**Hand-over: folding crop-spraying drone frame, after the visit to a farm-equipment hire firm**

The firm hires spraying drones to growers by the day. Different hands fold, drop and rinse them every week. It wants a six-arm folding frame, complete with tank, pump, nozzles and control electronics. It fits its own motors, propellers and batteries. We expect to build 150 a year.

**Must fit**
- 1,600 mm between opposite motor axes, for 762 mm propellers.
- Motors: four M4 holes on circles of 30 to 48 mm, MT60 plugs, up to 100 N thrust each. A set with propellers weighs 5 kg.
- Two 6-cell packs in series, 50.4 V full, each 200 x 90 x 65 mm and 2.5 kg. A hirer must not be able to connect them wrongly.

**Targets**
- Frame mass up to 10 kg, without motors, propellers and packs.
- Carries 15 kg in the tank. The usual load is 10 litres, sprayed out within six minutes.
- Folded, it stands within 1,050 x 950 x 600 mm in the van rack.
- One person sets it up in three minutes, without tools or loose parts.
- Takes a 100 N knock on an arm's end and 20 N sideways on a spray tip caught in the crop.
- Lives in spray drift and dust, and is hosed down after each hire. The closed tank may reach 60 °C in a parked van.
- The depot changes a broken arm within an hour, with hand tools.

**Money and maker**
Works cost should stay under €2,500, bought parts included. The maker is a small light-alloy machine shop with a router. Its dust extraction can't take carbon fibre, so carbon parts would have to be bought in finished. Its moulds part in two halves, with no unscrewing cores.

## Design

**What the aircraft weighs and what an arm feels**

Frame 8 kg, motors 5, packs 5 and liquid 15 make 33 kg. That is 324 N, or 54 N a rotor in hover. Six rotors at 100 N give 1.85 times the weight. Unfolded, full thrust and the knock are the same 100 N at the end of an arm, so one case sizes tube and root. The hinge must also take the knock when folded.

**Where the arms fold**

Folding at the body's edge, about 205 mm from the centre, would leave 800 − 205 + 57 = 652 mm hanging, pod included. That is more than the whole 600 mm height. With 58 mm of body above the hinge pins, the height limit puts the fold at least 315 mm out; the 1,050 mm footprint keeps it within 494 mm, and closer in once motors stand on the pods. I fold straight down at 430 mm. The pods then hang 43 mm off the floor, and the frame stands on its own skids.

**A hinge that thrust closes**

The pin lies 10 mm below the tube's axis, with a C-shaped rim on each half above it. Thrust presses the rims together and pulls on the pin. At the fold the moment is 100 N x 0.37 m = 37 N m. Over about 22 mm from pin to rim that is 1.7 kN, or 43 MPa in the 5 mm pin in double shear. Folded, a heel on the outer half bears on the inner one at most 10 mm from the pin, so a knock on the pod's tip is harder: 100 N x 427 mm / 10 mm = 4.3 kN, or 109 MPa. The halves are 7075, turned and then milled, because their lugs are small and highly loaded.

Something must still hold the arm up at rest. An over-centre latch is quicker, but wears slack and sticks out to be knocked. A loose locking pin gets lost. I use a captive nut that slides along the inner tube and runs seven turns onto an M42 x 1.5 collar. It draws the rims shut and takes out the play. A slot of 22 x 14 mm above the lugs lets the wires, and an XT60 plug with its fuse, through the joint.

**Tubes and plates: light, cheap and rather soft**

Finished carbon parts would be best, but buying in two plates and 19 structural tubes a frame works against the price. Aluminium tubes of the same size add 0.6 kg in the arms (134 mm² x 3,300 mm x 1.35 g/cm³ difference). With aluminium plates, legs and skids too, the total reaches about 10 kg, with no margin left. Phenolic laminate can be sawn and routed in the shop, so I use it for plates, panels and tubes.

The 30 x 27 mm arm tube has a section modulus of 912 mm³. At the root clamp's edge it sees 100 N x 596 mm, or 65 MPa, against roughly 100 MPa. Stiffness is the price. Taken as a plain tube at 8 GPa, the tip rises 100 x 596³ / (3 x 8,000 x 13,700) = 64 mm at full thrust, less what the metal hinge stiffens. This is the design's largest risk.

**A body that doubles as the arm clamps**

Two 3 mm plates lie 40 mm apart. Six pairs of clamp halves fill that gap, so they grip the tubes and also tie the plates together. Saddle and cap share one extruded profile. At 1,800 halves a year that costs less than milling each arch. A peg in each saddle sets the tube's radius and the motor's tilt.

The pods are milled from 6061. Their motor plates have radial slots for the 30 to 48 mm range. A laser-cut aluminium lid carries each speed controller and sheds its heat. The nose pods are red, to show the heading.

**Tank, packs and legs in one stack**

Hanging the tank from the body would take brackets 100 mm tall beside the packs. The legs already pass the tank's sides, so they carry it. Its top forms the packs' bay, 195 x 250 mm, under the bottom plate. Two packs side by side take 180 mm, and a raised bead about 208 mm from the lip stops them sliding forward. Four clamps on the legs carry the tank: 200 N of liquid and packs, or 50 N each on average.

At 150 a year the tank is rotationally moulded in HDPE with a 3 mm wall; a blow mould would cost too much. Its keel falls from both ends to a sump. A moulded thread would lock in the two-part mould, so turned threaded rings are welded round plain spouts. Sixteen brass inserts sit in blind pockets and never meet the liquid. The pump's inserts stray as the tank shrinks, so its feet have 6.6 mm holes in which M4 screws float 1.3 mm each way.

The legs splay 20° to skids 568 mm apart, joined by a cross tube. At rest each leg carries 81 N. Ignoring the cross tube and the tank's clamps, that is 81 x 144 mm = 11.7 N m at the socket's mouth, or 31 MPa in the 20 x 17 mm tube. Glass-filled nylon tees are moulded, because twelve identical halves a frame pay for a tool.

**Getting the liquid out**

The bought 12 V, 60 W diaphragm pump gives 5 L/min open and 3.5 bar shut. On a straight line between those, 2.1 bar leaves 2 L/min, which suits four 110-015 nozzles. Its shaft gives 0.13 N m at 3,000 rpm, or 41 W, while the liquid takes 7 W. Hoses run up the legs and along four arms, with slack bowed beside each hinge.

**Power that can't be plugged in wrongly**

Each pack has one keyed two-pole plug for both leads, so it can't be reversed or put across the series link. The distribution board feeds six arms, each limited to 40 A, or 240 A together. Two auxiliary outlets, fused at 5 and 2 A, bring that to 247 A at most, against 250 A for the pack plugs. That leaves only 1%, so the heating of plugs and 6 AWG leads at full thrust has to be tested. The board, still bare in the model, must be potted on both faces once its sockets and leads are soldered on, with only the sockets' mouths and the screw holes left clear; the pump regulator and power module are bought sealed. The compass sits 300 mm down a leg, away from the heavy currents.

**Building and mending**

The bottom plate takes sockets, posts, saddles and board. Legs and skids follow, then the tank with its pump. Each arm is built aside, laid on its peg, clamped and plugged in. Tray, electronics, panels, top plate, hoses and cover close the job. To change an arm, the depot removes 6 cover screws, 4 deck screws, 24 clamp bolts and the arm's own 2 clamp screws. That is many screws, but one key size fits most of them, and the other arms stay clamped.

**Check against the brief**

The model that follows doesn't yet have the cap tethers, the arm dampers, the pack fuses, the packs' halves of the plugs or the sealing against drift and hose; all five hold up its release.

- Motor spacing 1,600 mm: met. Propeller tips clear each other by 800 − 762 = 38 mm.
- Motor holes and plugs: met, with M4 slots for circles of 30 to 48 mm and an MT60 socket on each speed controller.
- Packs: met for size, at 180 x 200 mm in 195 x 208, and for keyed connection once the packs carry the matching half of the plug. Two such halves, not in the model yet, must come in the box, with their poles marked, for the depot to solder on and check with a meter; each further pack needs one too.
- Frame mass: estimated at 8.0 kg against 10, though the pieces may add up to nearer 9; to be weighed, together with the dampers, tethers, fuses and sealing still to come.
- Folded size: met for the frame alone, at 922 x 825 x 528 mm. The motors may stand about 65 mm off their plates, and their propellers must fold; the firm has yet to be asked about both.
- 15 kg in the tank: the clamps are strong enough, since even 100 N on one puts about 21 MPa in its 14 x 10 mm arm, against some 240 for 6061-T6, but their grip on the legs is to be tested. Volume is about 15 litres, to be confirmed by filling. Hard landings need a drop test, since the legs have only about three times their resting load in hand.
- 10 litres in six minutes: five by calculation; to be tested.
- Set-up: no tools, met; no loose parts, met for the arms but missed for the filler caps, which come right off and each need a tether to the neck; three minutes, to be tested. A plain strap would wind up in the five turns that free a cap, and the vent valve fills the middle of its top, so a swivel for the tether has to be worked out.
- 100 N on an arm: to be tested. At the pod's tip it puts 72 MPa in the tube at the clamp's edge, against roughly 100, and the peg hole inside the clamp takes some of that margin. Sideways on a folded arm, the knock loads the hinge's lugs with 43 N m; their stress has still to be worked out. Arm flex must be proved in flight. Aluminium or bought-in carbon tubes of the same size fit the same clamps if it is too great. An arm dropped with its motor is harsher, at an estimated 16 kN on the hinge pin, and this is missed. On the 10 mm heel that is 160 N m, or 175 MPa in the tube, which would break it. A damper on each arm must brake the whole swing down; its force, and a place clear of the sliding nut, have to be worked out, and the drop is then to be tested.
- 20 N on a spray tip: about 30 MPa at the rod's hose slot; to be tested.
- Spray drift and dust: missed, since both can reach unsealed electrics through the openings named below; to be tested once the electrics are sealed. Hosing down: missed. The body has openings at nose and tail, the flight controller isn't sealed, and the pods have open vents. Tank and landing gear can be hosed; body, pods, pump, lamp and the battery plugs in the tank's bay must be kept dry and wiped. Water that does get in would stand there, so the bottom plate has four 5 mm drains, clear of the packs, and each pod has one in its tip, its lowest point when folded. To bear the hose, the board, the pump and the rest of the frame's electrics, plugs included, must still be sealed or potted. Weight, price and cooling then have to be worked out again.
- 60 °C in the van: vent valves open at 35 mbar; to be tested.
- Arm change within an hour: to be tested.
- Cost: not costed; to be added up against €2,500 before release. Phenolic laminate, the extruded clamp profile, the rotational mould and the welded neck rings serve it.

The rotor supply has no main fuse or stop button, because a cut-out would drop the aircraft. The radio disarms it, and the packs unplug. A short in one arm's leads could still start a fire, so each arm has its own fuse, which stops only a rotor that the short has already stopped. It is sleeved behind the arm's plug, so a new arm brings a new fuse. At 60 A it stays whole at full thrust, since the 40 A limit is two thirds of that. Whether it breaks the current that the firm's packs drive into a short is to be tested. The leads from the packs to the board stay unfused. That fire risk is open: a fuse at each pack, which blows only on a short, has to be worked out before release.

design.py (build123d, millimetres) builds the pieces and their assembly, and ends with product, the parts list, where each made piece names the folder of its shop programs. Its other words: bodies: what moves as one, the first standing still; joins: how the copies of a body hold; joints: a tree, each at 0 in the pose drawn; stops: copies that meet at the end of a range; cables: drawn only; order: each copy with the way it comes from, and how far; show: about six seconds of the product at work; carries: the load of its use; yearly: how many are made in a year; spec: the ratings, loads, sizes and flows of such a product; drives: what moves each axis; tools: tool points with their payload. Part 1 of 3:

FILE: design.py
"""Six-arm folding crop-spraying frame, 1600 mm, with its arms folded down. The tail is at -y, the nose at +y."""
import functools
import math

from build123d import *
from build123d.topology import topo_explore_connected_faces


# ---- Layout
ARM_Z = 480  # the arms' plane above the floor
MOTOR_R, HINGE_R = 800, 430
REACH = MOTOR_R - HINGE_R
ARMS = range(6)
ARM_STEP = 60
RED_ARMS = (1, 2)  # the nose pair
BLACK_ARMS = (0, 3, 4, 5)
SPRAY_ARMS = (0, 1, 2, 3)
FOLD = 90
TUBE_D, TUBE_BORE = 30, 27
GLUE_PLAY = 0.2

# ---- Threads and their holes
M3, M3_CORE, M3_CLEAR = 3, 2.5, 3.4
M4, M4_CLEAR = 4, 4.5
TAP_DEPTH, DRILL_DEPTH = 7, 8.5  # blind M3 holes
LEAD_IN = 0.5

# ---- Body
PLATE_T, PANEL_T, BODY_GAP = 3, 2, 40  # plates; panels and tray
BODY_FLAT, BODY_NOSE, BODY_CORNER = 193, 205, 14  # centre to the long sides, centre to the arms' sides
UNDER_Z = ARM_Z - BODY_GAP / 2 - PLATE_T
DECK_Z = UNDER_Z + PLATE_T
TOP_Z = DECK_Z + BODY_GAP + PLATE_T
HATCH_FLAT, HATCH_CORNER = 78, 12  # opening under the cover
PANEL_R, PANEL_L = 188, 161
TAB_W, TAB_X, TAB_SLOT_L, TAB_SLOT_W, TAB_ROOT = 16, 50, 21, 2.2, 1.1
NOSE_WINDOW = (18, 16)
TAIL_HOLE_D, TAIL_HOLE_X = 14, -31
DRAIN_D, DRAIN_AT = 5, (150, 90)  # beside the leg sockets, clear of the packs; each pod has one too
CLAMP_R, CLAMP_L, CLAMP_W = 181, 46, 47
CLAMP_PITCH, CLAMP_BOLT_Y, CLAMP_TAP, CLAMP_HEAD_HOLE = 18, 20, 11, 6.5
CLAMP_CORNER_TAP = 8.5  # from each end of the saddle's corner holes
CLAMP_WALL, CLAMP_POST, CLAMP_ROOT, SPLIT = 2, 7, 1.5, 0.3  # SPLIT: half the gap that the bolts draw on
POST_D, COVER_POST_R, LEG_POST_X = 6, 101, 114
COVER_T, COVER_RIM, COVER_H, SKIRT_H = 1.9, 1.55, 25, 9  # dome and flange as they draw from 2 mm sheet
COVER_FLANGE, COVER_SKIRT, COVER_TOP = (108, 104), (93, 99), (68, 86)  # centre to the long sides, centre to the corner facets
SKIRT_LEAN, COVER_EDGE, COVER_CORNER = 1, 3, 20

# ---- Electrics
BOARD_FLAT, BOARD_T, BOARD_HOLE_R, BOARD_HOLE_D = 62, 2, 54, 3.2
BOARD_HOLE_ANGLES = (30, 150, 210, 330)
SPACER_H, TRAY_POST_H, TRAY_FLAT = 6, 18, 70
BOARD_Z = DECK_Z + SPACER_H
TRAY_Z = BOARD_Z + BOARD_T + TRAY_POST_H
LEAD_XS, LEAD_Y, LEAD_D, LEAD_HOLE = (-33, -11, 11, 33), -14, 8, 5.6  # 6 AWG
GROMMET_HOLE, GROMMET_D, GROMMET_LIP = 12, 16, 1.5
PACK_PLUG, PACK_PLUG_PITCH, PACK_PIN_D = (34, 38, 15), 20, 8  # length, width, height
PACK_PLUG_X, PACK_PLUG_Y = 71, -95
PUMP_LEAD_AT, PUMP_LEAD_D = (-34, 166), 6
PANEL_THREAD, PANEL_HOLE, PANEL_THREAD_L, PANEL_NUT_H, PUMP_SOCKET_H, PUMP_PLUG_L = 12, 12.2, 13, 3, 10, 26  # M12 x 1, IEC 61076-2-111
REGULATOR, REGULATOR_Y, REGULATOR_HOLES, REGULATOR_FOOT = (47, 34, 24), 136, 57, 6
RECEIVER = (46, 26, 12)
CONTROLLER, POWER_MODULE, POWER_MODULE_Y = (58, 40, 16), (40, 26, 12), -46
RECEIVER_Z = TRAY_Z + PANEL_T + POWER_MODULE[2]
ANTENNA_D, ANTENNA_H = 36, 14
ANTENNA_Z = TRAY_Z + PANEL_T + CONTROLLER[2]
COMPASS_D, COMPASS_L, COMPASS_DOWN, COMPASS_TAP = 16.6, 24, 300, 6  # inside the front right leg, far from the rotors' current
LEG_WIRE_HOLE = 8  # the compass's plug passes
LAMP, LAMP_Y, LAMP_HOLE = (40, 20, 12), 174, 5
ESC, ESC_X, ESC_SCREW_Y, ESC_TAP = (42, 36, 16), -27, 13, 6
MOTOR_SOCKET_D, MOTOR_SOCKET_L = 14, 8  # MT60
XT60, XT30 = (17, 16, 8.5), (13, 10.5, 5.5)  # length, width, height of the board sockets
ARM_FUSE = (42, 16, 10)  # sleeved behind each arm's plug
AUX_ANGLES = (90, 270)
ARM_PIN_R, ARM_PITCH, ARM_PIN_HOLE, AUX_PIN_R, AUX_PITCH, AUX_PIN_HOLE = 46.6, 7.2, 2.7, 50.5, 5, 1.9

# ---- Hinge and its lock
PIVOT_DROP, PIN_D, EYE_D, PIN_HEAD_D, PIN_HEAD = 10, 5, 5.05, 8, 1.5  # the pin slips in, so the lugs bear no stress at rest
CLIP_GROOVE_D, CLIP_GROOVE_W, PIN_PLAY, PIN_END = 4, 0.75, 0.15, 1.3  # DIN 6799
HEAD_D, FORK_SLEEVE_D, TONGUE_SLEEVE_D = 40, 33, 34
WIRE_WAY, WIRE_WAY_Z = (22, 14), 3.5  # above the lugs; an XT60 plug passes
HEEL = 1  # the flat under the tongue's lug, which lies on the fork's floor when folded
FORK_FLOOR, TONGUE_FLOOR = HEAD_D / 2 - PIVOT_DROP - HEEL, HEAD_D / 2 - PIVOT_DROP + 0.5  # how far each half is cut back behind the split
RIM_BORE, RIM_RISE, LUG_R, LUG_RUNOUT = 28, 3, 6, 3
TONGUE_W, FORK_GAP, FORK_W = 12, 12.3, 24
FLANGE_L, FORK_L, TONGUE_L, TUBE_SEAT = 13, 55, 66, 16
LAND_D, LAND_L, NOSE_D, RAMP, MOUTH_LEAD = 33.9, 6, 31.6, 15, 0.3  # the fork's sleeve ends in a taper, and swells only where the locked nut's ring lies
LOCK_D, LOCK_PITCH, COLLAR_END = 42, 1.5, 24
PEG_X, PEG_D, PEG_L, PEG_HOLE, ROOT_PEG_L = 40, 3, 6, 3.1, 10  # pegs set in epoxy clock and stop each tube in its root clamp, fork and pod
SLEEVE_SCREW_XS = (31, 56)  # their tips clock the tongue on its tube
NUT_D, NUT_L, NUT_LIP, NUT_LIP_BORE, NUT_BORE = 48, 40, 6, 34.2, 40.4
LIP_LEAD, LIP_LEAD_ANGLE = 1, 30  # lifts the nut from the tube onto the sleeve
NUT_THREAD_L, NUT_RELIEF_L, NUT_RELIEF_D = 13, 4, 42.4
RING_BORE, RING_CORD, RING_Z, RING_GROOVE_W = 33.5, 1.5, 2.5, 2  # drags on the fork's land, so that the nut can't shake loose
RING_GROOVE_D = RING_BORE + 2 * RING_CORD
FLUTES, FLUTE_R, FLUTE_DEPTH, FLUTE_L = 12, 6, 1, 32
NUT_LOCKED = HINGE_R - FLANGE_L - NUT_LIP
INNER_FROM = 156
INNER_L = HINGE_R - TUBE_SEAT - INNER_FROM

# ---- Motor pods
POD_W, POD_H, POD_BACK, POD_TIP = 64, 30, -62, 57
POD_BACK_W, POD_SHOULDER, POD_NOSE, POD_CORNER = 50, -52, 43, 3
POD_ROOM = ((-59, 15), (-40, 30), (31, 30), (50, 14), (54, 0))  # one side of the hollow
POD_ROOM_CORNER, POD_WIRE_HOLE = 6, 20
POD_SCREW_XS, POD_SCREW_Y = (-50, 40), 27.5
SOCKET_L, SOCKET_D, EAR_W, EAR_T, CAP_EAR_T, EAR_ROOT = 40, 35, 47, 6, 3.5, 6.2
CAP_L, CAP_PITCH, CAP_SCREW_Y, SPOT_FACE_D = 38, 20, 20, 6
CAP_X = POD_BACK - SOCKET_L + CAP_L / 2
MOTOR_PLATE_T, MOTOR_RELIEF, MOTOR_SPACING = 3, 14, (30, 48)  # motor face: M4 screws, 30 to 48 apart
WINDOW, WINDOW_X = 17, 35  # the motor's plug passes
POD_LID_T = 2  # aluminium: it leads the speed controller's heat to the pod and the rotor's wash
VENT_XS, VENT_L, VENT_W = (24, 31, 38), 30, 3.5
OUTER_L = REACH + POD_BACK - TUBE_SEAT

# ---- Nozzles and hoses
FLANGE_D, FLANGE_T, FLANGE_SCREW_Y, SPIGOT_L, SPIGOT_BORE = 32, 5, 12, 18, 8
ROD_D, ROD_BORE, ROD_L = 16, 13, 181
ROD_SLOT_Z, ROD_SLOT_L, ROD_SLOT_W = 50, 34, 8
NOZZLE_L, TIP_L = 19, 32
HOSE_D, MAIN_HOSE_D, TAIL_HOSE_D = 8, 12, 6
CLIP_W, CLIP_T, ARM_HOSE_OFF, LEG_HOSE_OFF = 5, 1.2, 31, 19
INNER_CLIP_R, OUTER_CLIP_XS, LEG_CLIP_DOWN, CROSS_CLIP_X = 234, (92, 235), (110, 370), 170
MANIFOLD_X, MANIFOLD_L, MANIFOLD_D, BRANCH_PITCH, BRANCH_L, TIE_X = 19, 80, 14, 17, 26, 30
COUPLING_L, HOSE_BOW = 32, 70
NOZZLE_SCREW_L, NOZZLE_SCREW_Z = 5, -6

# ---- Landing gear
LEG_D, LEG_BORE, SPLAY, LEG_Y = 20, 17, 20, 64
SKID_X, SKID_L, FOAM_D, FOAM_L = 284, 630, 40, 120
SKID_BORE = 16  # thicker than the legs: it bends between its tees and its feet
FOAM_BORE = LEG_D - 1  # stretched over the skid
SKID_Z = FOAM_D / 2
LEG_SPAN = (UNDER_Z - SKID_Z) / math.cos(math.radians(SPLAY))
LEG_TOP_X = SKID_X - LEG_SPAN * math.sin(math.radians(SPLAY))
FOOT_BASE, FOOT_W, FOOT_CORNER, FOOT_BOSS_D, FOOT_L = 14, 35, 4, 26, 44  # leg socket
FOOT_SCREW = (12, 13)
FOOT_FLATS, LEG_BOLT_Z = 25, 24  # a bolt through socket and leg carries what hangs on it
RELIEF_Z = 30  # a cut half way through the boss frees the ring that pinches
LEG_SEAT = LEG_D + 0.1  # in the slit clamps
PINCH_X, PINCH_END, PINCH_W, PINCH_ROOT, PINCH_Z, SLIT = 16, 20, 12, 3.1, 38, 1.5
SAW_D, SAW_X, SAW_Z = 40, 26, 43  # where the slitting saw stops
LEG_L = math.floor(LEG_SPAN - FOOT_BASE - LEG_D / 2)
CROSS_L = 2 * SKID_X - LEG_D - 1
TEE_RUN, TEE_BRANCH, TEE_WALL, TEE_WEB, TEE_SCREW, TEE_DRAFT = 48, 38, 3, 3.7, 18, 2
TEE_BOSS_D, TEE_BOSS_H, TEE_PILOT, PIN_DRAFT = 9, 12.5, 3.5, 0.6
TEE_SEAT, TEE_SEAT_D = 12.5, 7.5  # for the bolt through the skid
PLUG_HEAD, PLUG_L, PLUG_D, PLUG_EDGE = 5, 14, 26, 2
PLUG_SEAT_D, PLUG_SEAT_L = 16.5, 16  # reamed
PLUG_SHANK = PLUG_SEAT_D + 0.09
PLUG_CORE, PLUG_GROOVE_W, PLUG_GROOVE_ZS = 14, 3, (2.5, 7.5)

# ---- Tank
TANK_WALL, TANK_L, TANK_EDGE, TANK_BLEND = 3, 320, 10, 20
TANK_TOP, TANK_SHOULDER, TANK_HIP, TANK_WAIST = (122, 357), (168, 296), (168, 269), (128, 243)  # half width, height
TANK_BELLY, TANK_KEEL = (103, 176), (40, 122)
SUMP_Z, TAIL_KEEL_Z, NOSE_KEEL_Z = 125, 131, 152
WING_X, WING_Z, WING_L, WING_RAMP = 274, 370, 72, (176, 204)
BAY_W, BAY_L, BAY_H = 195, 250, 140  # two 6-cell 22 Ah packs; the height counts up to the body
BAY_Z = UNDER_Z - BAY_H
LIP_L, LIP_H, BAY_EDGE = 24, 14, 5
BAY_DRAFT, CORE_DRAFT = 5, 3  # the bay's walls; the notch and the pump's recess
BEAD_R, BEAD_DEPTH, BEAD_L, BEAD_X, BEAD_Y, BEAD_PITCH, BEAD_ROWS, BEAD_EDGE = 8, 2, 64, 54, -22, 40, 4, 6  # stiffen the bay's floor
PACK_ROOM, STOP_R, STOP_H, STOP_L, STOP_ROOT = 208, 9, 7, 160, 2  # a last, raised bead stops packs of 200 from sliding forward
SADDLE_R, SADDLE_DEPTH = 20, 4  # where straps cross the bay's rims
NOTCH_W, NOTCH_Z, NOTCH_END = 20, 273, -60
RECESS_W, RECESS_Y, RECESS_Z = 116, 140, 246
NECK_D, NECK_L, NECK_X = 50, 20, 236
MELT_R = 2.5  # the melt rounds the corners inside
SPOUT_D, SPOUT_EDGE, MOUTH_D = 42, 1, 34  # moulded with the tank; the gasket seals on its rim
NECK_PITCH, NECK_THREAD, NECK_LEAD, NECK_RELIEF_D, NECK_FOOT, NECK_BORE, NECK_BELOW = 3, 12, 1.5, 46, 2.5, SPOUT_D + 0.2, 1
NECK_TOP = WING_Z + NECK_L
NECK_Y = (WING_L - TANK_L) / 2
OUTLET_Z, SUMP_D, SUMP_EDGE, SUMP_ROOT = 98, 64, 5, 1
LID_D, LID_H, LID_EDGE, LID_FLUTES, LID_FLUTE_R, LID_FLUTE_L = 58, 18, 1.5, 24, 3, 13
LID_WALL, LID_RELIEF_D, LID_RELIEF_L, VENT_D, OUTLET_HOLE = 2.5, 50.4, 5, 5, 16.5
BLEED_D, BLEED_X = 1.5, 5  # two holes under the vent valve's umbrella
UMBRELLA_D, UMBRELLA_T, UMBRELLA_LIP, UMBRELLA_PRESS = 15, 0.6, 0.5, 0.2  # its lip presses on the filler cap
GASKET_D, GASKET_BORE, GASKET_T, GASKET_FITTED = NECK_D - 1, MOUTH_D + 1, 2, 1.7
INSERT_D, INSERT_L = 5, 8
LEDGE_X, STRAP_X, STRAP_Y, STRAP_W, STRAP_T = 147, 143, 30, 20, 1.5
TOP_INSERT_XS, TOP_INSERT_Y, FLOOR_INSERT_X = (-108, -74, 74, 108), 141, 75  # spare fixing points
LEDGE = math.degrees(math.atan2(TANK_HIP[1] - TANK_WAIST[1], TANK_HIP[0] - TANK_WAIST[0]))
FLANK = math.degrees(math.atan2(TANK_TOP[1] - TANK_SHOULDER[1], TANK_SHOULDER[0] - TANK_TOP[0]))
ELBOW_DROP, ELBOW_L, ELBOW_FLATS, ELBOW_THREAD, ELBOW_STUD, STRAINER_NUT = 14, 30, 22, 16, 16, 12
WASHER_T, WASHER_FITTED = 1.5, 1.2
HANGER_T, HANGER_D, HANGER_W = 10, 27, 14
BUTTON_D, BUTTON_NECK, BUTTON_H, BUTTON_RIM = 16, 9, 4, 2
PUMP_Y, PUMP_Z, PUMP_FEET_X, PUMP_FEET_ZS, PUMP_PORT = 172, 93, 40, (173, 225), (42, 30)

LOW = (Align.CENTER, Align.CENTER, Align.MIN)
HIGH = (Align.CENTER, Align.CENTER, Align.MAX)
SIDES = (1, -1)


def sin(degrees):
    return math.sin(math.radians(degrees))


def cos(degrees):
    return math.cos(math.radians(degrees))


def tan(degrees):
    return math.tan(math.radians(degrees))


def turned(x, y, degrees):
    return x * cos(degrees) - y * sin(degrees), x * sin(degrees) + y * cos(degrees)


def creases(part):
    """The sharp edges of a solid."""
    def sharp(edge):
        faces = [Face(f) for f in topo_explore_connected_faces(edge, part)]
        return len(faces) == 2 and faces[0].normal_at(edge @ 0.5).get_angle(faces[1].normal_at(edge @ 0.5)) > 3
    return part.edges().filter_by(sharp)


def lathed(*points):
    """A half section (radius, z) to revolve about Z."""
    with BuildSketch(Plane.XZ) as section:
        Polygon(*points, align=None)
    return section.sketch


def hexagon(flat, nose, corner=0):
    """A hexagon with its corners toward the arms, cut off at nose."""
    with BuildSketch() as outline:
        RegularPolygon(flat, 6, major_radius=False)
        RegularPolygon(nose, 6, major_radius=False, rotation=30, mode=Mode.INTERSECT)
        if corner:
            fillet(outline.vertices(), corner)
    return outline.sketch


def blind_m3():
    """A blind M3 hole that goes down from z = 0."""
    with BuildPart() as hole:
        Cylinder(M3 / 2, TAP_DEPTH, align=HIGH)
        Cylinder(M3_CORE / 2, DRILL_DEPTH, align=HIGH)
    return hole.part


# ---- Hole patterns of the body
CLAMP_THROUGH = [(i * CLAMP_PITCH, s * CLAMP_BOLT_Y) for i in SIDES for s in SIDES]
CLAMP_PINCH = [(0, s * CLAMP_BOLT_Y) for s in SIDES]
CLAMP_BOLTS = [turned(CLAMP_R + x, y, k * ARM_STEP) for k in ARMS for x, y in CLAMP_THROUGH]
CLAMP_SCREWS = [turned(CLAMP_R + x, y, k * ARM_STEP) for k in ARMS for x, y in CLAMP_PINCH]
COVER_POSTS = [turned(COVER_POST_R, 0, 30 + k * ARM_STEP) for k in ARMS]
LEG_SIGNS = [(sx, sy) for sx in SIDES for sy in SIDES]
LEG_POSTS = [(sx * LEG_POST_X, sy * LEG_Y) for sx, sy in LEG_SIGNS]
FOOT_SCREWS = [(sx * LEG_TOP_X + i * FOOT_SCREW[0], sy * LEG_Y + j * FOOT_SCREW[1]) for sx, sy in LEG_SIGNS for i in SIDES for j in SIDES]
BOARD_HOLES = [turned(BOARD_HOLE_R, 0, a) for a in BOARD_HOLE_ANGLES]
BODY_DRAINS = [(sx * DRAIN_AT[0], sy * DRAIN_AT[1]) for sx, sy in LEG_SIGNS]
REGULATOR_SCREWS = [(s * REGULATOR_HOLES / 2, REGULATOR_Y) for s in SIDES]
GROMMETS = [(x, LEAD_Y) for x in LEAD_XS]
ROOT_PEGS = [turned(CLAMP_R, 0, k * ARM_STEP) for k in ARMS]
ESC_SCREWS = [(0, s * ESC_SCREW_Y) for s in SIDES]
POD_SCREWS = [(x, s * POD_SCREW_Y) for x in POD_SCREW_XS for s in SIDES]
CAP_SCREWS = [(i * CAP_PITCH / 2, s * CAP_SCREW_Y) for i in SIDES for s in SIDES]
FLANGE_SCREWS = [(0, s * FLANGE_SCREW_Y) for s in SIDES]


def body_plate():
    """What both plates share: the outline, the panels' slots and the holes for the clamps and cover posts."""
    with BuildSketch() as plate:
        add(hexagon(BODY_FLAT, BODY_NOSE, BODY_CORNER))
        with PolarLocations(PANEL_R, 6, start_angle=30):
            with Locations((0, TAB_X), (0, -TAB_X)):
                SlotOverall(TAB_SLOT_L, TAB_SLOT_W, rotation=90, mode=Mode.SUBTRACT)
        with Locations(*CLAMP_BOLTS, *COVER_POSTS, *LEG_POSTS):
            Circle(M3_CLEAR / 2, mode=Mode.SUBTRACT)
    return plate.sketch


def make_top_plate():
    with BuildPart() as part:
        extrude(body_plate(), PLATE_T)
        with BuildSketch() as hatch:
            RegularPolygon(HATCH_FLAT, 6, major_radius=False)
            fillet(hatch.vertices(), HATCH_CORNER)
        extrude(amount=PLATE_T, mode=Mode.SUBTRACT)
        with Locations(*CLAMP_SCREWS):
            Hole(CLAMP_HEAD_HOLE / 2)
    return part.part


def make_bottom_plate():
    with BuildPart() as part:
        extrude(body_plate(), PLATE_T)
        with Locations(*FOOT_SCREWS, *BOARD_HOLES, *REGULATOR_SCREWS):
            Hole(M3_CLEAR / 2)
        with Locations(*GROMMETS):
            Hole(GROMMET_HOLE / 2)
        with Locations(*ROOT_PEGS):
            Hole(PEG_HOLE / 2)
        with Locations(PUMP_LEAD_AT):
            Hole(PANEL_HOLE / 2)
        with Locations((LEG_TOP_X, LEG_Y)):
            Hole(LEG_WIRE_HOLE / 2)
        with Locations((0, LAMP_Y)):
            Hole(LAMP_HOLE / 2)
        with Locations(*BODY_DRAINS):
            Hole(DRAIN_D / 2)
    return part.part


def panel_outline():
    with BuildSketch() as panel:
        Rectangle(PANEL_L, BODY_GAP)
        with Locations((TAB_X, 0), (-TAB_X, 0)):
            Rectangle(TAB_W, BODY_GAP + 2 * PLATE_T)
        fillet([v for v in panel.vertices() if abs(v.X) < PANEL_L / 2 - 1 and abs(v.Y) < BODY_GAP / 2 + 1], TAB_ROOT)
    return panel.sketch


def make_side_panel():
    with BuildPart() as part:
        extrude(panel_outline(), PANEL_T)
    return part.part


def make_nose_panel():
    with BuildPart() as part:
        extrude(panel_outline(), PANEL_T)
        with BuildSketch():
            RectangleRounded(*NOSE_WINDOW, 2)
        extrude(amount=PANEL_T, mode=Mode.SUBTRACT)
    return part.part


def make_tail_panel():
    with BuildPart() as part:
        extrude(panel_outline(), PANEL_T)
        with Locations((TAIL_HOLE_X, 0)):
            Hole(TAIL_HOLE_D / 2)
    return part.part


def clamp_section():
    """An arch over the tube between two bolt columns."""
    with BuildSketch() as section:
        Circle(TUBE_D / 2 + CLAMP_WALL)
        with Locations(*((s * (CLAMP_W - CLAMP_POST) / 2, 0) for s in SIDES)):
            Rectangle(CLAMP_POST, BODY_GAP)
        fillet([v for v in section.vertices() if 1 < v.Y < TUBE_D / 2], CLAMP_ROOT)
        Circle(TUBE_D / 2, mode=Mode.SUBTRACT)
        with Locations((0, SPLIT)):
            Rectangle(2 * CLAMP_W, BODY_GAP, align=(Align.CENTER, Align.MIN), mode=Mode.INTERSECT)
    return section.sketch


def root_half():
    with BuildPart() as part:
        with BuildSketch(Plane.YZ):
            add(clamp_section())
        extrude(amount=CLAMP_L / 2, both=True)
    return part.part


def make_root_cap():
    with BuildPart() as part:
        add(root_half())
        with Locations(*CLAMP_THROUGH, *CLAMP_PINCH):
            Hole(M3_CLEAR / 2)
    return part.part


def make_root_saddle():
    """Its corner holes are tapped from both ends: it is screwed to the bottom plate first, and the top plate is screwed to it."""
    with BuildPart() as part:
        add(root_half())
        with Locations(*CLAMP_THROUGH, *CLAMP_PINCH):
            Hole(M3_CORE / 2)
        with Locations(*((x, y, SPLIT) for x, y in CLAMP_PINCH)):
            Cylinder(M3 / 2, CLAMP_TAP, align=LOW, mode=Mode.SUBTRACT)
        with Locations(*((x, y, z) for x, y in CLAMP_THROUGH for z in (SPLIT, BODY_GAP / 2 - CLAMP_CORNER_TAP))):
            Cylinder(M3 / 2, CLAMP_CORNER_TAP, align=LOW, mode=Mode.SUBTRACT)
        Hole(PEG_HOLE / 2)
    return part.part


def round_post(height):
    return lathed((0, 0), (POST_D / 2 - 0.3, 0), (POST_D / 2, 0.3), (POST_D / 2, height - 0.3), (POST_D / 2 - 0.3, height), (0, height))


def make_post():
    with BuildPart() as part:
        revolve(round_post(BODY_GAP))
        with Locations(Pos(0, 0, BODY_GAP), Rot(180, 0, 0)):
            add(blind_m3(), mode=Mode.SUBTRACT)
    return part.part


def make_tray_post():
    with BuildPart() as part:
        revolve(round_post(TRAY_POST_H))
        with Locations(Pos(0, 0, TRAY_POST_H), Rot(180, 0, 0)):
            add(blind_m3(), mode=Mode.SUBTRACT)
        Hole(M3_CORE / 2)
    return part.part


def make_spacer():
    with BuildPart() as part:
        revolve(round_post(SPACER_H))
        Hole(M3_CLEAR / 2)
    return part.part


def make_tray():
    with BuildPart() as part:
        extrude(hexagon(TRAY_FLAT, TRAY_FLAT, 8), PANEL_T)
        with Locations(*BOARD_HOLES):
            Hole(M3_CLEAR / 2)
    return part.part


def make_distribution_board():
    with BuildPart() as part:
        extrude(hexagon(BOARD_FLAT, BOARD_FLAT), BOARD_T)
        with Locations(*BOARD_HOLES):
            Hole(BOARD_HOLE_D / 2)
        with Locations(*((x, LEAD_Y) for x in LEAD_XS)):
            Hole(LEAD_HOLE / 2)
        with Locations(*(turned(ARM_PIN_R, s * ARM_PITCH / 2, k * ARM_STEP) for k in ARMS for s in SIDES)):
            Hole(ARM_PIN_HOLE / 2)
        with Locations(*(turned(AUX_PIN_R, s * AUX_PITCH / 2, a) for a in AUX_ANGLES for s in SIDES)):
            Hole(AUX_PIN_HOLE / 2)
    return part.part


def cover_dome(inset, base):
    """The faceted dome on a slab that ends at z = base; inset 0 is its outside."""
    with BuildPart() as dome:
        for turn, skirt, top, mode in zip((0, 30), COVER_SKIRT, COVER_TOP, (Mode.ADD, Mode.INTERSECT)):
            with BuildSketch(Plane.XY.offset(-SKIRT_H)):
                RegularPolygon(skirt + SKIRT_LEAN - inset, 6, major_radius=False, rotation=turn)
            extrude(amount=SKIRT_H + COVER_H - inset, taper=math.degrees(math.atan(SKIRT_LEAN / SKIRT_H)), mode=mode)
        for turn, skirt, top in zip((0, 30), COVER_SKIRT, COVER_TOP):
            lean = (skirt - SKIRT_LEAN - top) / (COVER_H - SKIRT_H)
            for z in (-2 * SKIRT_H, 2 * SKIRT_H + COVER_H / 2):
                with BuildSketch(Plane.XY.offset(z)):
                    RegularPolygon(top + lean * (COVER_H - z) - inset * math.hypot(1, lean), 6, major_radius=False, rotation=turn)
            loft(mode=Mode.INTERSECT)
        with Locations((0, 0, base)):
            Box(3 * COVER_FLANGE[0], 3 * COVER_FLANGE[0], 2 * SKIRT_H, align=HIGH)
        fillet([e for e in creases(dome.part) if e.center().Z > base + 1], COVER_EDGE + COVER_T - inset)
        fillet([e for e in creases(dome.part) if abs(e.center().Z - base) < 0.01 and e.center().length < COVER_FLANGE[0] + 10], 1 + inset)
    return dome.part


def make_cover():
    with BuildPart() as part:
        add(cover_dome(0, COVER_RIM))
        add(cover_dome(COVER_T, 0), mode=Mode.SUBTRACT)
        with BuildSketch(Plane.XY.offset(-COVER_H)):
            add(hexagon(*COVER_FLANGE, COVER_CORNER))
        extrude(amount=3 * COVER_H, mode=Mode.INTERSECT)
        with Locations(*COVER_POSTS):
            Hole(M3_CLEAR / 2)
    return part.part


# ---- Arms: x runs outward along the tube, z is up in flight
def tube(d, bore, length):
    with BuildPart() as part:
        with BuildSketch(Plane.YZ):
            Circle(d / 2)
            Circle(bore / 2, mode=Mode.SUBTRACT)
        extrude(amount=length)
    return part.part


# Each hole goes through one wall: how far along the tube, and how far round from the top
INNER_HOLES = [(CLAMP_R - INNER_FROM, 180), (HINGE_R - PEG_X - INNER_FROM, 90)]
OUTER_HOLES = [*((x - TUBE_SEAT, 0) for x in SLEEVE_SCREW_XS), (REACH + CAP_X - TUBE_SEAT, 180)]


def round_tube(x, angle):
    return Pos(x, 0, 0) * Rot(angle, 0, 0)


def arm_tube(length, holes):
    with BuildPart() as part:
        add(tube(TUBE_D, TUBE_BORE, length))
        with Locations(*(round_tube(*hole) for hole in holes)):
            Cylinder(PEG_HOLE / 2, TUBE_D, align=LOW, mode=Mode.SUBTRACT)
    return part.part


def make_inner_tube():
    return arm_tube(INNER_L, INNER_HOLES)


def make_outer_tube():
    return arm_tube(OUTER_L, OUTER_HOLES)


def rim_section():
    """The C-shaped rim of each hinge half, which takes the thrust."""
    with BuildSketch() as rim:
        Circle(HEAD_D / 2)
        Circle(RIM_BORE / 2, mode=Mode.SUBTRACT)
        with Locations((0, RIM_RISE)):
            Rectangle(2 * HEAD_D, HEAD_D, align=(Align.CENTER, Align.MIN), mode=Mode.INTERSECT)
    return rim.sketch


def wire_way():
    with BuildSketch() as slot:
        with Locations((0, WIRE_WAY_Z)):
            SlotOverall(*WIRE_WAY)
    return slot.sketch


def lug_section(width, gap):
    """The lug, or with a gap the two lugs, seen along the arm."""
    with BuildSketch() as section:
        with Locations((0, LUG_R - PIVOT_DROP)):
            Rectangle(width, HEAD_D if gap else LUG_R + FORK_FLOOR, align=(Align.CENTER, Align.MAX))
        if gap:
            Rectangle(gap, 2 * HEAD_D, mode=Mode.SUBTRACT)
    return section.sketch


def hinge_half(way, floor, outside, lugs):
    """One half of the hinge, with the split at x = 0 and its sleeve toward way. outside: (x, radius) from the floor to the sleeve's end."""
    bore, length = (TUBE_D + GLUE_PLAY) / 2, outside[-1][0]
    section = [(floor, 0), *outside, (length, bore + MOUTH_LEAD), (length - MOUTH_LEAD, bore), (TUBE_SEAT, bore), (TUBE_SEAT, 0)]
    with BuildPart() as eyes:
        with BuildSketch(Plane.XZ):
            with Locations((0, -PIVOT_DROP)):
                Circle(LUG_R)
                with Locations((way * floor / 2, -LUG_R / 2)):
                    Rectangle(floor, 3 * LUG_R)
                Circle(EYE_D / 2, mode=Mode.SUBTRACT)
                with Locations((0, -LUG_R - LUG_RUNOUT)):
                    Circle(LUG_RUNOUT, mode=Mode.SUBTRACT)
        extrude(amount=HEAD_D, both=True)
        extrude(Plane.YZ * lugs, HEAD_D, both=True, mode=Mode.INTERSECT)
        Cylinder(HEAD_D / 2, HEAD_D, rotation=(0, 90, 0), mode=Mode.INTERSECT)
    with BuildPart() as part:
        with BuildSketch():
            Polygon(*((way * x, r) for x, r in section), align=None)
        revolve(axis=Axis.X)
        extrude(Plane.YZ * wire_way(), length, both=True, mode=Mode.SUBTRACT)
        with BuildSketch(Plane.YZ):
            add(rim_section())
        extrude(amount=way * floor)
        add(eyes.part)
    return part.part


def ramp(low, high):
    """How long a taper between two diameters is."""
    return (high - low) / 2 / tan(RAMP)


FORK_OUTSIDE = [(FORK_FLOOR, HEAD_D / 2), (FLANGE_L - LEAD_IN, HEAD_D / 2), (FLANGE_L, HEAD_D / 2 - LEAD_IN), (FLANGE_L, LAND_D / 2), (FLANGE_L + LAND_L, LAND_D / 2),
                (FLANGE_L + LAND_L + ramp(FORK_SLEEVE_D, LAND_D), FORK_SLEEVE_D / 2), (FORK_L - ramp(NOSE_D, FORK_SLEEVE_D), FORK_SLEEVE_D / 2), (FORK_L, NOSE_D / 2)]
TONGUE_OUTSIDE = [(TONGUE_FLOOR, HEAD_D / 2), (TONGUE_FLOOR + 1, LOCK_D / 2), (COLLAR_END - 1, LOCK_D / 2), (COLLAR_END, HEAD_D / 2), (COLLAR_END, TONGUE_SLEEVE_D / 2),  # M42 x 1.5
                  (TONGUE_L - LEAD_IN, TONGUE_SLEEVE_D / 2), (TONGUE_L, TONGUE_SLEEVE_D / 2 - LEAD_IN)]


def make_hinge_fork():
    with BuildPart() as part:
        add(hinge_half(-1, FORK_FLOOR, FORK_OUTSIDE, lug_section(FORK_W, FORK_GAP)))
        with Locations(round_tube(-PEG_X, 90)):
            Cylinder(PEG_HOLE / 2, TUBE_D, align=LOW, mode=Mode.SUBTRACT)
    return part.part


def make_hinge_tongue():
    with BuildPart() as part:
        add(hinge_half(1, TONGUE_FLOOR, TONGUE_OUTSIDE, lug_section(TONGUE_W, 0)))
        with Locations(*((x, 0, 0) for x in SLEEVE_SCREW_XS)):
            Cylinder(M3 / 2, TUBE_D, align=LOW, mode=Mode.SUBTRACT)
    return part.part


def make_lock_nut():
    thread, relief = NUT_L - NUT_THREAD_L, NUT_L - NUT_THREAD_L - NUT_RELIEF_L
    with BuildPart() as part:
        revolve(lathed((NUT_LIP_BORE / 2 + LIP_LEAD, NUT_LIP), (NUT_LIP_BORE / 2, NUT_LIP - LIP_LEAD / tan(LIP_LEAD_ANGLE)), (NUT_LIP_BORE / 2, LEAD_IN), (NUT_LIP_BORE / 2 + LEAD_IN, 0),
                       (NUT_D / 2 - 1, 0), (NUT_D / 2, 1), (NUT_D / 2, NUT_L - 1), (NUT_D / 2 - 1, NUT_L),
                       (LOCK_D / 2 + LEAD_IN, NUT_L), (LOCK_D / 2, NUT_L - LEAD_IN), (LOCK_D / 2, thread), (NUT_RELIEF_D / 2, thread),
                       (NUT_RELIEF_D / 2, relief), (NUT_BORE / 2, relief), (NUT_BORE / 2, NUT_LIP)))
        with Locations((0, 0, RING_Z)):
            Cylinder(RING_GROOVE_D / 2, RING_GROOVE_W, mode=Mode.SUBTRACT)
        with Locations((0, 0, NUT_L)):
            with PolarLocations(NUT_D / 2 + FLUTE_R - FLUTE_DEPTH, FLUTES):
                Cylinder(FLUTE_R, FLUTE_L, align=HIGH, mode=Mode.SUBTRACT)
    return part.part


def pod_outline():
    with BuildSketch() as outline:
        with BuildLine():
            side = Polyline((POD_NOSE, POD_W / 2), (POD_SHOULDER, POD_W / 2), (POD_BACK, POD_BACK_W / 2), (POD_BACK, -POD_BACK_W / 2), (POD_SHOULDER, -POD_W / 2), (POD_NOSE, -POD_W / 2))
            ThreePointArc(side @ 1, (POD_TIP, 0), side @ 0)
        make_face()
        fillet([v for v in outline.vertices() if v.X > POD_BACK + 1], POD_CORNER)
    return outline.sketch


def pod_room():
    with BuildSketch() as room:
        Polygon(*((x, -y) for x, y in POD_ROOM), *reversed(POD_ROOM[:-1]), align=None)
        fillet(room.vertices(), POD_ROOM_CORNER)
    return room.sketch


def saddle_section(ear, way):
    """Half of the pod's tube socket, above (way 1) or below the axis."""
    with BuildSketch() as section:
        Circle(SOCKET_D / 2)
        Rectangle(EAR_W, 2 * (SPLIT + ear))
        fillet([v for v in section.vertices() if abs(v.X) < SOCKET_D / 2 and abs(v.Y) > 1], EAR_ROOT)
        Circle(TUBE_D / 2, mode=Mode.SUBTRACT)
        with Locations((0, way * (SPLIT + SOCKET_D / 2))):
            Rectangle(2 * EAR_W, SOCKET_D, mode=Mode.INTERSECT)
    return section.sketch


def make_pod():
    with BuildPart() as part:
        extrude(pod_outline(), POD_H / 2, both=True)
        extrude(pod_room(), POD_H, both=True, mode=Mode.SUBTRACT)
        with BuildSketch(Plane.YZ.offset(POD_BACK)):
            add(saddle_section(EAR_T, -1))
        extrude(amount=-SOCKET_L)
        with Locations((POD_BACK, 0, 0)):
            Cylinder(POD_WIRE_HOLE / 2, POD_H / 2, rotation=(0, 90, 0), mode=Mode.SUBTRACT)
        with Locations((POD_TIP, 0, 0)):  # the drain: folded, the tip is the lowest point
            Cylinder(DRAIN_D / 2, POD_H / 2, rotation=(0, 90, 0), mode=Mode.SUBTRACT)
        with Locations(*((CAP_X + x, y) for x, y in CAP_SCREWS)):
            Hole(M3 / 2)
        with Locations((CAP_X, 0)):
            Hole(PEG_HOLE / 2)
        with Locations(*(Rot(turn, 0, 0) * Pos(x, y, POD_H / 2) for turn in (0, 180) for x, y in POD_SCREWS)):
            add(blind_m3(), mode=Mode.SUBTRACT)
    return part.part


def make_pod_cap():
    with BuildPart() as part:
        with BuildSketch(Plane.YZ):
            add(saddle_section(CAP_EAR_T, 1))
        extrude(amount=CAP_L / 2, both=True)
        with Locations(*((x, y, SPLIT + CAP_EAR_T) for x, y in CAP_SCREWS)):
            Cylinder(SPOT_FACE_D / 2, SOCKET_D, align=LOW, mode=Mode.SUBTRACT)
            Hole(M3_CLEAR / 2)
    return part.part


def make_motor_plate():
    near, far = (d / 2 for d in MOTOR_SPACING)
    with BuildPart() as part:
        with BuildSketch():
            add(pod_outline())
            Circle(MOTOR_RELIEF / 2, mode=Mode.SUBTRACT)
            with PolarLocations((near + far) / 2, 4, start_angle=45):
                SlotCenterToCenter(far - near, M4_CLEAR, mode=Mode.SUBTRACT)
            with Locations((WINDOW_X, 0), (-WINDOW_X, 0)):
                RectangleRounded(WINDOW, WINDOW, 3, mode=Mode.SUBTRACT)
        extrude(amount=MOTOR_PLATE_T)
        with Locations(*POD_SCREWS):
            Hole(M3_CLEAR / 2)
    return part.part


def make_pod_lid():
    with BuildPart() as part:
        with BuildSketch():
            add(pod_outline())
            with Locations(*((x, 0) for x in VENT_XS)):
                SlotOverall(VENT_L, VENT_W, rotation=90, mode=Mode.SUBTRACT)
        extrude(amount=POD_LID_T)
        Hole(SPIGOT_BORE / 2)
        with Locations(*POD_SCREWS, *FLANGE_SCREWS, *((ESC_X + x, y) for x, y in ESC_SCREWS)):
            Hole(M3_CLEAR / 2)
    return part.part


def make_nozzle_flange():
    spigot, end = (ROD_BORE - GLUE_PLAY) / 2, FLANGE_T + SPIGOT_L
    with BuildPart() as part:
        revolve(lathed((SPIGOT_BORE / 2, 0), (FLANGE_D / 2, 0), (FLANGE_D / 2, FLANGE_T - LEAD_IN), (FLANGE_D / 2 - LEAD_IN, FLANGE_T), (spigot, FLANGE_T),
                       (spigot, end - LEAD_IN), (spigot - LEAD_IN, end), (SPIGOT_BORE / 2, end)))
        with Locations(*FLANGE_SCREWS):
            Hole(M3 / 2)
    return part.part


def make_nozzle_rod():
    with BuildPart() as part:
        add(tube(ROD_D, ROD_BORE, ROD_L))
        with BuildSketch():
            with Locations((ROD_SLOT_Z, 0)):
                SlotOverall(ROD_SLOT_L, ROD_SLOT_W)  # the hose goes in here
        extrude(amount=ROD_D, mode=Mode.SUBTRACT)
    return part.part


# ---- Landing gear
def pinch_ring(d):
    """A ring with a pair of ears toward +x, not yet slit."""
    with BuildSketch() as ring:
        Circle(d / 2)
        Rectangle(PINCH_END, PINCH_W, align=(Align.MIN, Align.CENTER))
        fillet([v for v in ring.vertices() if 0 < v.X < d / 2], PINCH_ROOT)
    return ring.sketch


def pinch_hole():
    """Clear through the ear at +y, tapped in the other."""
    with BuildPart() as hole:
        Cylinder(M3 / 2, 2 * PINCH_W, rotation=(90, 0, 0))
        Cylinder(M3_CLEAR / 2, PINCH_W, rotation=(90, 0, 0), align=HIGH)
    return hole.part


def foot_base():
    with BuildSketch() as base:
        with Locations((PINCH_END - (FOOT_W + 3) / 2, 0)):
            RectangleRounded(FOOT_W + 3, FOOT_W, FOOT_CORNER)
    return base.sketch


def foot_boss():
    with BuildSketch() as boss:
        add(pinch_ring(FOOT_BOSS_D))
        Rectangle(3 * PINCH_END, FOOT_FLATS, mode=Mode.INTERSECT)
    return boss.sketch


FOOT_FACE = Plane.XY.rotated((0, SPLAY, 0))  # the face that lies on the bottom plate
FOOT_HOLES = [*((i * FOOT_SCREW[0], j * FOOT_SCREW[1]) for i in SIDES for j in SIDES), (LEG_POST_X - LEG_TOP_X, 0)]


def make_leg_socket():
    """z runs up the leg."""
    with BuildPart() as part:
        with BuildSketch(Plane.XY.offset(-FOOT_BASE)):
            add(foot_base())
        extrude(amount=2 * FOOT_BASE)
        split(bisect_by=FOOT_FACE, keep=Keep.BOTTOM)
        with BuildSketch(Plane.XY.offset(-FOOT_BASE)):
            add(foot_boss())
            Circle(LEG_SEAT / 2, mode=Mode.SUBTRACT)
        extrude(amount=FOOT_BASE - FOOT_L)
        with Locations((0, 0, -FOOT_L)):
            Cone(LEG_SEAT / 2 + LEAD_IN, LEG_SEAT / 2, LEAD_IN, align=LOW, mode=Mode.SUBTRACT)
        with BuildSketch(Plane.XZ):
            SlotCenterPoint((SAW_X, -SAW_Z - SAW_D / 2), (SAW_X, -SAW_Z), SAW_D)
        extrude(amount=SLIT / 2, both=True, mode=Mode.SUBTRACT)
        Hole(LEG_WIRE_HOLE / 2)
        with Locations((0, 0, -RELIEF_Z)):
            Box(2 * PINCH_END, FOOT_W, SLIT, align=(Align.MIN, Align.CENTER, Align.MAX), mode=Mode.SUBTRACT)
        with Locations((0, 0, -LEG_BOLT_Z)):
            Cylinder(M3_CLEAR / 2, FOOT_W, rotation=(90, 0, 0), mode=Mode.SUBTRACT)
        with Locations((PINCH_X, 0, -PINCH_Z)):
            add(pinch_hole(), mode=Mode.SUBTRACT)
        with Locations(*(FOOT_FACE.location * Pos(x, y) for x, y in FOOT_HOLES)):
            add(blind_m3(), mode=Mode.SUBTRACT)
    return part.part


def make_leg():
    with BuildPart() as part:
        add(tube(LEG_D, LEG_BORE, LEG_L))
        with Locations((LEG_BOLT_Z - FOOT_BASE, 0, 0)):
            Cylinder(PEG_HOLE / 2, 2 * LEG_D, rotation=(90, 0, 0), mode=Mode.SUBTRACT)
        with Locations(round_tube(COMPASS_DOWN - FOOT_BASE, 90)):  # all four legs are alike, so any takes the compass
            Cylinder(PEG_HOLE / 2, LEG_D, align=LOW, mode=Mode.SUBTRACT)
    return part.part


# Only the legs' tees are bolted through: a bolt in the cross tube's tee would point at the ground, and pierce the skid where it bends most
SKID_BOLTS = [Pos(SKID_L / 2 + s * LEG_Y, 0, 0) * Rot(90 - SPLAY, 0, 0) for s in SIDES]


def make_skid():
    with BuildPart() as part:
        add(tube(LEG_D, SKID_BORE, SKID_L))
        with Locations((0, 0, 0), (SKID_L, 0, 0)):
            Cylinder(PLUG_SEAT_D / 2, 2 * PLUG_SEAT_L, rotation=(0, 90, 0), mode=Mode.SUBTRACT)
        with Locations(*SKID_BOLTS):
            Hole(M3_CLEAR / 2)
    return part.part


def make_cross_tube():
    return tube(LEG_D, LEG_BORE, CROSS_L)


def make_skid_sleeve():
    return tube(FOAM_D, FOAM_BORE, FOAM_L)


def make_skid_plug():
    shank = PLUG_SHANK / 2
    with BuildPart() as part:
        revolve(lathed((0, PLUG_HEAD), (PLUG_D / 2 - PLUG_EDGE, PLUG_HEAD), (PLUG_D / 2, PLUG_HEAD - PLUG_EDGE), (PLUG_D / 2, 0), (shank, 0), (shank, 1 - PLUG_L), (shank - 1, -PLUG_L), (0, -PLUG_L)))
        for z in PLUG_GROOVE_ZS:  # they leave three rings to bite
            revolve(lathed((PLUG_CORE / 2, -z), (shank, -z), (shank, -z - PLUG_GROOVE_W), (PLUG_CORE / 2, -z - PLUG_GROOVE_W)), mode=Mode.SUBTRACT)
    return part.part


def tee_channels(radius, past=0):
    """The run lies along x, the branch along +y."""
    with BuildPart() as channels:
        Cylinder(radius, TEE_RUN + 2 * past, rotation=(0, 90, 0))
        Cylinder(radius - 0.01 * bool(not past), TEE_BRANCH + past, rotation=(90, 0, 0), align=HIGH)
    return channels.part


def tee_pilot():
    with BuildPart() as pilot:
        with Locations((TEE_SCREW, TEE_SCREW, SPLIT)):
            Cone(TEE_PILOT / 2, TEE_PILOT / 2 - TEE_BOSS_H * tan(PIN_DRAFT), TEE_BOSS_H, align=LOW)
    return pilot.part


def make_tee_half():
    outer = LEG_D / 2 + TEE_WALL
    with BuildPart() as part:
        add(tee_channels(outer))
        with BuildSketch() as web:
            Polygon((TEE_RUN / 2, 0), (TEE_RUN / 2, TEE_SCREW + 4), (outer - 2, TEE_BRANCH), (2 - outer, TEE_BRANCH), (-TEE_RUN / 2, TEE_SCREW + 4), (-TEE_RUN / 2, 0), align=None)
        extrude(amount=SPLIT + TEE_WEB, taper=TEE_DRAFT)
        add(tee_channels(LEG_D / 2, 1), mode=Mode.SUBTRACT)
        with BuildSketch(Plane.XY.offset(SPLIT)):  # the end faces lean in, for the mould
            with Locations((0, (TEE_BRANCH - outer - 1) / 2)):
                Rectangle(TEE_RUN - 0.4, TEE_BRANCH + outer + 0.6)
        extrude(amount=outer, taper=TEE_DRAFT, mode=Mode.INTERSECT)
        with Locations((-TEE_SCREW, TEE_SCREW)):
            Hole(M4_CLEAR / 2)
        with Locations((0, 0, TEE_SEAT)):
            Cylinder(TEE_SEAT_D / 2, TEE_WALL, align=LOW, mode=Mode.SUBTRACT)
            Hole(M3_CLEAR / 2)
        with Locations((TEE_SCREW, TEE_SCREW, SPLIT)):  # takes the screw of the other half
            Cone(TEE_BOSS_D / 2, TEE_BOSS_D / 2 - TEE_BOSS_H * tan(1), TEE_BOSS_H, align=LOW)
        add(tee_pilot(), mode=Mode.SUBTRACT)
    return part.part


# ---- Tank
LEDGE_Z = TANK_WAIST[1] + (LEDGE_X - TANK_WAIST[0]) * tan(LEDGE)
STRAP_Z = TANK_TOP[1] - (STRAP_X - TANK_TOP[0]) * tan(FLANK)
HANGER_REACH = (SKID_X - (LEDGE_Z - SKID_Z) * tan(SPLAY) - LEDGE_X) / (cos(LEDGE) + sin(LEDGE) * tan(SPLAY))
HANGER_TILT = LEDGE - SPLAY
HANGER_ARM = HANGER_REACH - HANGER_T / 2 * tan(HANGER_TILT)  # from the tank's insert to the middle of the clamp


def side(sx):
    return Rot(0, 0, 0 if sx > 0 else 180)


# Each insert's z points out of the tank
LEDGE_INSERTS = [side(sx) * Pos(LEDGE_X, sx * sy * LEG_Y, LEDGE_Z) * Rot(0, 180 - LEDGE, 0) for sx, sy in LEG_SIGNS]
PUMP_INSERTS = [Pos(s * PUMP_FEET_X, RECESS_Y, z) * Rot(-90, 0, 0) for s in SIDES for z in PUMP_FEET_ZS]
STRAP_INSERTS = [side(sx) * Pos(STRAP_X, sx * STRAP_Y, STRAP_Z) * Rot(0, FLANK, 0) for sx in SIDES]
TOP_INSERTS = [Pos(x, TOP_INSERT_Y, TANK_TOP[1]) for x in TOP_INSERT_XS]
FLOOR_INSERTS = [Pos(s * FLOOR_INSERT_X, BEAD_Y, BAY_Z) for s in SIDES]
INSERTS = LEDGE_INSERTS + PUMP_INSERTS + STRAP_INSERTS + TOP_INSERTS + FLOOR_INSERTS
NECKS = [*(Pos(s * NECK_X, NECK_Y, NECK_TOP) for s in SIDES), Pos(0, 0, OUTLET_Z) * Rot(180, 0, 0)]


def both_sides(*points):
    return [*points, *((-x, z) for x, z in reversed(points))]


def bead(radius, length):
    """A rod along x with round ends."""
    with BuildPart() as rod:
        with BuildSketch():
            SlotOverall(length, 2 * radius)
            split(bisect_by=Plane.XZ)
        revolve(axis=Axis.X)
    return Rot(90, 0, 0) * rod.part


def core(width, lean, bottom, top):
    """The section of a mould's core, which widens by lean from bottom to top."""
    flare = abs(top - bottom) * tan(lean)
    with BuildSketch(Plane.XZ) as section:
        Polygon(*both_sides((width / 2, bottom), (width / 2 + flare, top)), align=None)
    return section.sketch

@functools.cache
def tank_hull(t):
    """The tank's outside, or with t its inside."""
    wing_low = TANK_WAIST[1] + (WING_X - TANK_WAIST[0]) * tan(LEDGE)
    tail, wing_front = -TANK_L / 2, WING_L - TANK_L / 2
    with BuildPart() as hull:
        with BuildSketch(Plane.XZ):
            with BuildLine():
                Polyline((0, TANK_TOP[1]), TANK_TOP, TANK_SHOULDER, TANK_HIP, TANK_WAIST)
                ThreePointArc(TANK_WAIST, TANK_BELLY, TANK_KEEL)
                Line(TANK_KEEL, (0, TANK_KEEL[1]))
                mirror(about=Plane.YZ)
            make_face()
            if t:
                offset(amount=-t, kind=Kind.INTERSECTION)
        extrude(amount=TANK_L / 2 - t, both=True)
        with BuildSketch(Plane.XZ.offset(t - wing_front)):
            Polygon(*both_sides(TANK_WAIST, (WING_X, wing_low), (WING_X, WING_Z), (WING_RAMP[1], WING_Z), (WING_RAMP[0], TANK_TOP[1])), align=None)
            if t:
                offset(amount=-t, kind=Kind.INTERSECTION)
        extrude(amount=WING_L - 2 * t)
        with BuildSketch(Plane.YZ):  # the keel falls from both ends to the sump
            Polygon((TANK_L, 2 * NOSE_KEEL_Z - SUMP_Z + t), (0, SUMP_Z + t), (-TANK_L, 2 * TAIL_KEEL_Z - SUMP_Z + t), (-TANK_L, 0), (TANK_L, 0), align=None)
        extrude(amount=WING_X, both=True, mode=Mode.SUBTRACT)

        def lengthwise(*corners):
            return [e for e in creases(hull.part).filter_by(Axis.Y) if any(math.hypot(abs(e.center().X) - x, e.center().Z - z) < 8 for x, z in corners)]

        fillet(lengthwise(TANK_SHOULDER, (WING_RAMP[1], WING_Z)), TANK_BLEND - t)
        fillet(lengthwise(TANK_WAIST, (WING_RAMP[0], TANK_TOP[1])), TANK_BLEND + t)
        fillet(lengthwise((WING_X, WING_Z), (WING_X, wing_low)), TANK_EDGE + 2 - t)
        fillet([e for e in creases(hull.part) if abs(e.center().Y - wing_front + t) < 0.1 and TANK_TOP[0] < abs(e.center().X) < TANK_HIP[0] + 2
                and TANK_HIP[1] + 6 < e.center().Z < TANK_TOP[1] - 12], TANK_EDGE + 2 + t)
        fillet([e for e in creases(hull.part).filter_by(Axis.X) if abs(e.center().Y) < 1], 3 * TANK_BLEND - t)
        fillet([e for e in creases(hull.part) if e.center().Z < TANK_BELLY[1] and abs(e.center().Y) < TANK_L / 2 - 10], 1.5 * TANK_BLEND - t)
        fillet(creases(hull.part), TANK_EDGE - t)
    lip, floor = tail + LIP_L, BAY_Z - t
    with BuildPart() as bay:
        with BuildSketch(Plane.YZ) as steps:
            crest = (lip - t - LIP_H * tan(BAY_DRAFT), floor + LIP_H)
            Polygon((tail - 20, crest[1]), crest, (lip - t, floor), (lip + BAY_L + t, floor), (lip + BAY_L + t + (NECK_TOP - floor) * tan(BAY_DRAFT), NECK_TOP), (tail - 20, NECK_TOP), align=None)
            fillet([v for v in steps.vertices() if abs(v.Y - floor) < 0.1], BAY_EDGE + 1 + t)
            fillet(steps.vertices().sort_by_distance(crest)[0], BAY_EDGE + 1 - t)
        extrude(amount=BAY_W, both=True)
        extrude(core(BAY_W + 2 * t, BAY_DRAFT, floor - 1, NECK_TOP), TANK_L, both=True, mode=Mode.INTERSECT)
        fillet([e for e in creases(bay.part) if abs(e.center().X) > 1 and e.center().Z < NECK_TOP - 1 and e.center().Y > tail - 19], BAY_EDGE + t)
        with Locations((0, BEAD_Y, BAY_Z + BEAD_R - BEAD_DEPTH)):
            with GridLocations(2 * BEAD_X, BEAD_PITCH, 2, BEAD_ROWS):
                add(bead(BEAD_R + t, BEAD_L + 2 * t))
        fillet([e for e in creases(bay.part) if e.center().Z < BAY_Z + 1], BEAD_EDGE - t)
        with Locations((0, lip + PACK_ROOM + STOP_R, BAY_Z + STOP_H - STOP_R)):
            add(Rot(180, 0, 0) * bead(STOP_R - t, STOP_L - 2 * t), mode=Mode.SUBTRACT)
        fillet([e for e in creases(bay.part) if e.center().Z < BAY_Z + 1], STOP_ROOT + t)
    with BuildPart() as notch:  # for a strap or the packs' leads
        with Locations((0, NOTCH_END + t, 0)):
            add(extrude(core(NOTCH_W + 2 * t, CORE_DRAFT, NOTCH_Z - t, UNDER_Z), TANK_L / 2, dir=(0, -1, 0), mode=Mode.PRIVATE))
        fillet(notch.edges(), NOTCH_W / 2 - 1 + t)
    with BuildPart() as recess:  # for the pump; its back wall shrinks away from the mould
        with Locations((0, RECESS_Y - t, 0)):
            add(extrude(core(RECESS_W + 2 * t, CORE_DRAFT, RECESS_Z + t, 0), RECESS_W, dir=(0, 1, 0), mode=Mode.PRIVATE))
        fillet(recess.edges(), BAY_EDGE + 1 + t)
    with BuildPart() as part:
        add(hull.part)
        for hollow in (bay, notch, recess):
            add(hollow.part, mode=Mode.SUBTRACT)
            fillet(creases(part.part), BAY_EDGE - t)
        with Locations(*((0, s * STRAP_Y, TANK_TOP[1] + SADDLE_R - SADDLE_DEPTH) for s in SIDES)):
            Cylinder(SADDLE_R + t, 2 * WING_X, rotation=(0, 90, 0), mode=Mode.SUBTRACT)
        fillet(creases(part.part), BAY_EDGE - 1 - t)
        with Locations((0, 0, OUTLET_Z + NECK_L + t)):
            Cylinder(SUMP_D / 2 - t, NECK_L, align=LOW)
        fillet(creases(part.part).group_by(Axis.Z)[0], SUMP_EDGE - t)
        fillet([e for e in creases(part.part) if e.center().Z < NOSE_KEEL_Z], SUMP_ROOT + t)
        with Locations(*NECKS):
            add(spout(t))
        if t:
            fillet(creases(part.part), MELT_R + 1)
        with Locations(*INSERTS):
            add(insert_pocket(t), mode=Mode.SUBTRACT)
        if t:
            fillet(creases(part.part), MELT_R)
    return part.part


def spout(t):
    """It stands on the tank with its top at z = 0, and is moulded shut."""
    with BuildPart() as part:
        with Locations((0, 0, -t)):
            Cylinder(SPOUT_D / 2 - t, NECK_L + TANK_WALL, align=HIGH)
        fillet(part.edges().sort_by(Axis.Z)[-1], MELT_R if t else SPOUT_EDGE)
    return part.part


def insert_pocket(t):
    """Formed on a round-nosed pin that is drawn before the mould opens. The wall closes round it, so no liquid reaches the insert."""
    with BuildPart() as part:
        Cylinder(INSERT_D / 2 + t, INSERT_L, align=HIGH)
        with Locations((0, 0, -INSERT_L)):
            Sphere(INSERT_D / 2 + t)
    return part.part


def make_tank():
    with BuildPart() as part:
        add(tank_hull(0))
        add(tank_hull(TANK_WALL), mode=Mode.SUBTRACT)
        with Locations(*NECKS):
            Cylinder(MOUTH_D / 2, 4 * TANK_WALL, mode=Mode.SUBTRACT)
    return part.part


def make_tank_neck():
    """Thread 50 x 3, with its top at z = 0. It is hot-air welded round a spout, outside the liquid and the seal."""
    outer, relief, bore, foot = NECK_D / 2, NECK_RELIEF_D / 2, NECK_BORE / 2, NECK_BELOW - NECK_L
    with BuildPart() as part:  # a moulded thread would lock a mould of two halves, so it is a ring of its own
        revolve(lathed((bore, 0), (outer - NECK_LEAD, 0), (outer, -NECK_LEAD), (outer, -NECK_THREAD), (relief, -NECK_THREAD), (relief, foot + NECK_FOOT), (outer, foot + NECK_FOOT),
                       (outer, foot), (bore, foot)))
    return part.part


def screw_cap(hole):
    """A fluted cap; the inside of its top is at z = 0. Thread 50 x 3."""
    outer, bore, relief, rim = LID_D / 2, NECK_D / 2, LID_RELIEF_D / 2, LID_WALL - LID_H
    with BuildPart() as part:
        revolve(lathed((hole / 2, 0), (relief, 0), (relief, -LID_RELIEF_L), (bore, -LID_RELIEF_L), (bore, rim + LEAD_IN), (bore + LEAD_IN, rim), (outer - LEAD_IN, rim), (outer, rim + LEAD_IN),
                       (outer, LID_WALL - LID_EDGE), (outer - LID_EDGE, LID_WALL), (hole / 2, LID_WALL)))
        with Locations((0, 0, LID_WALL)):
            with PolarLocations(outer + LID_FLUTE_R - FLUTE_DEPTH, LID_FLUTES):
                Cylinder(LID_FLUTE_R, LID_FLUTE_L, align=HIGH, mode=Mode.SUBTRACT)
    return part.part


BLEED_HOLES = [(s * BLEED_X, 0) for s in SIDES]


def make_filler_cap():
    with BuildPart() as part:
        add(screw_cap(VENT_D))
        with Locations(*BLEED_HOLES):
            Hole(BLEED_D / 2)
    return part.part


def make_outlet_cap():
    return screw_cap(OUTLET_HOLE)


def make_cap_gasket():
    with BuildPart() as part:
        Cylinder(GASKET_D / 2, GASKET_T, align=LOW)
        Hole(GASKET_BORE / 2)
    return part.part


def hanger_outline():
    with BuildSketch() as outline:
        add(pinch_ring(HANGER_D))
        SlotCenterPoint((-HANGER_ARM / 2, 0), (0, 0), HANGER_W)
        fillet([v for v in outline.vertices() if -HANGER_D / 2 < v.X < 0 and abs(abs(v.Y) - HANGER_W / 2) < 0.01], 2 * PINCH_ROOT)
    return outline.sketch
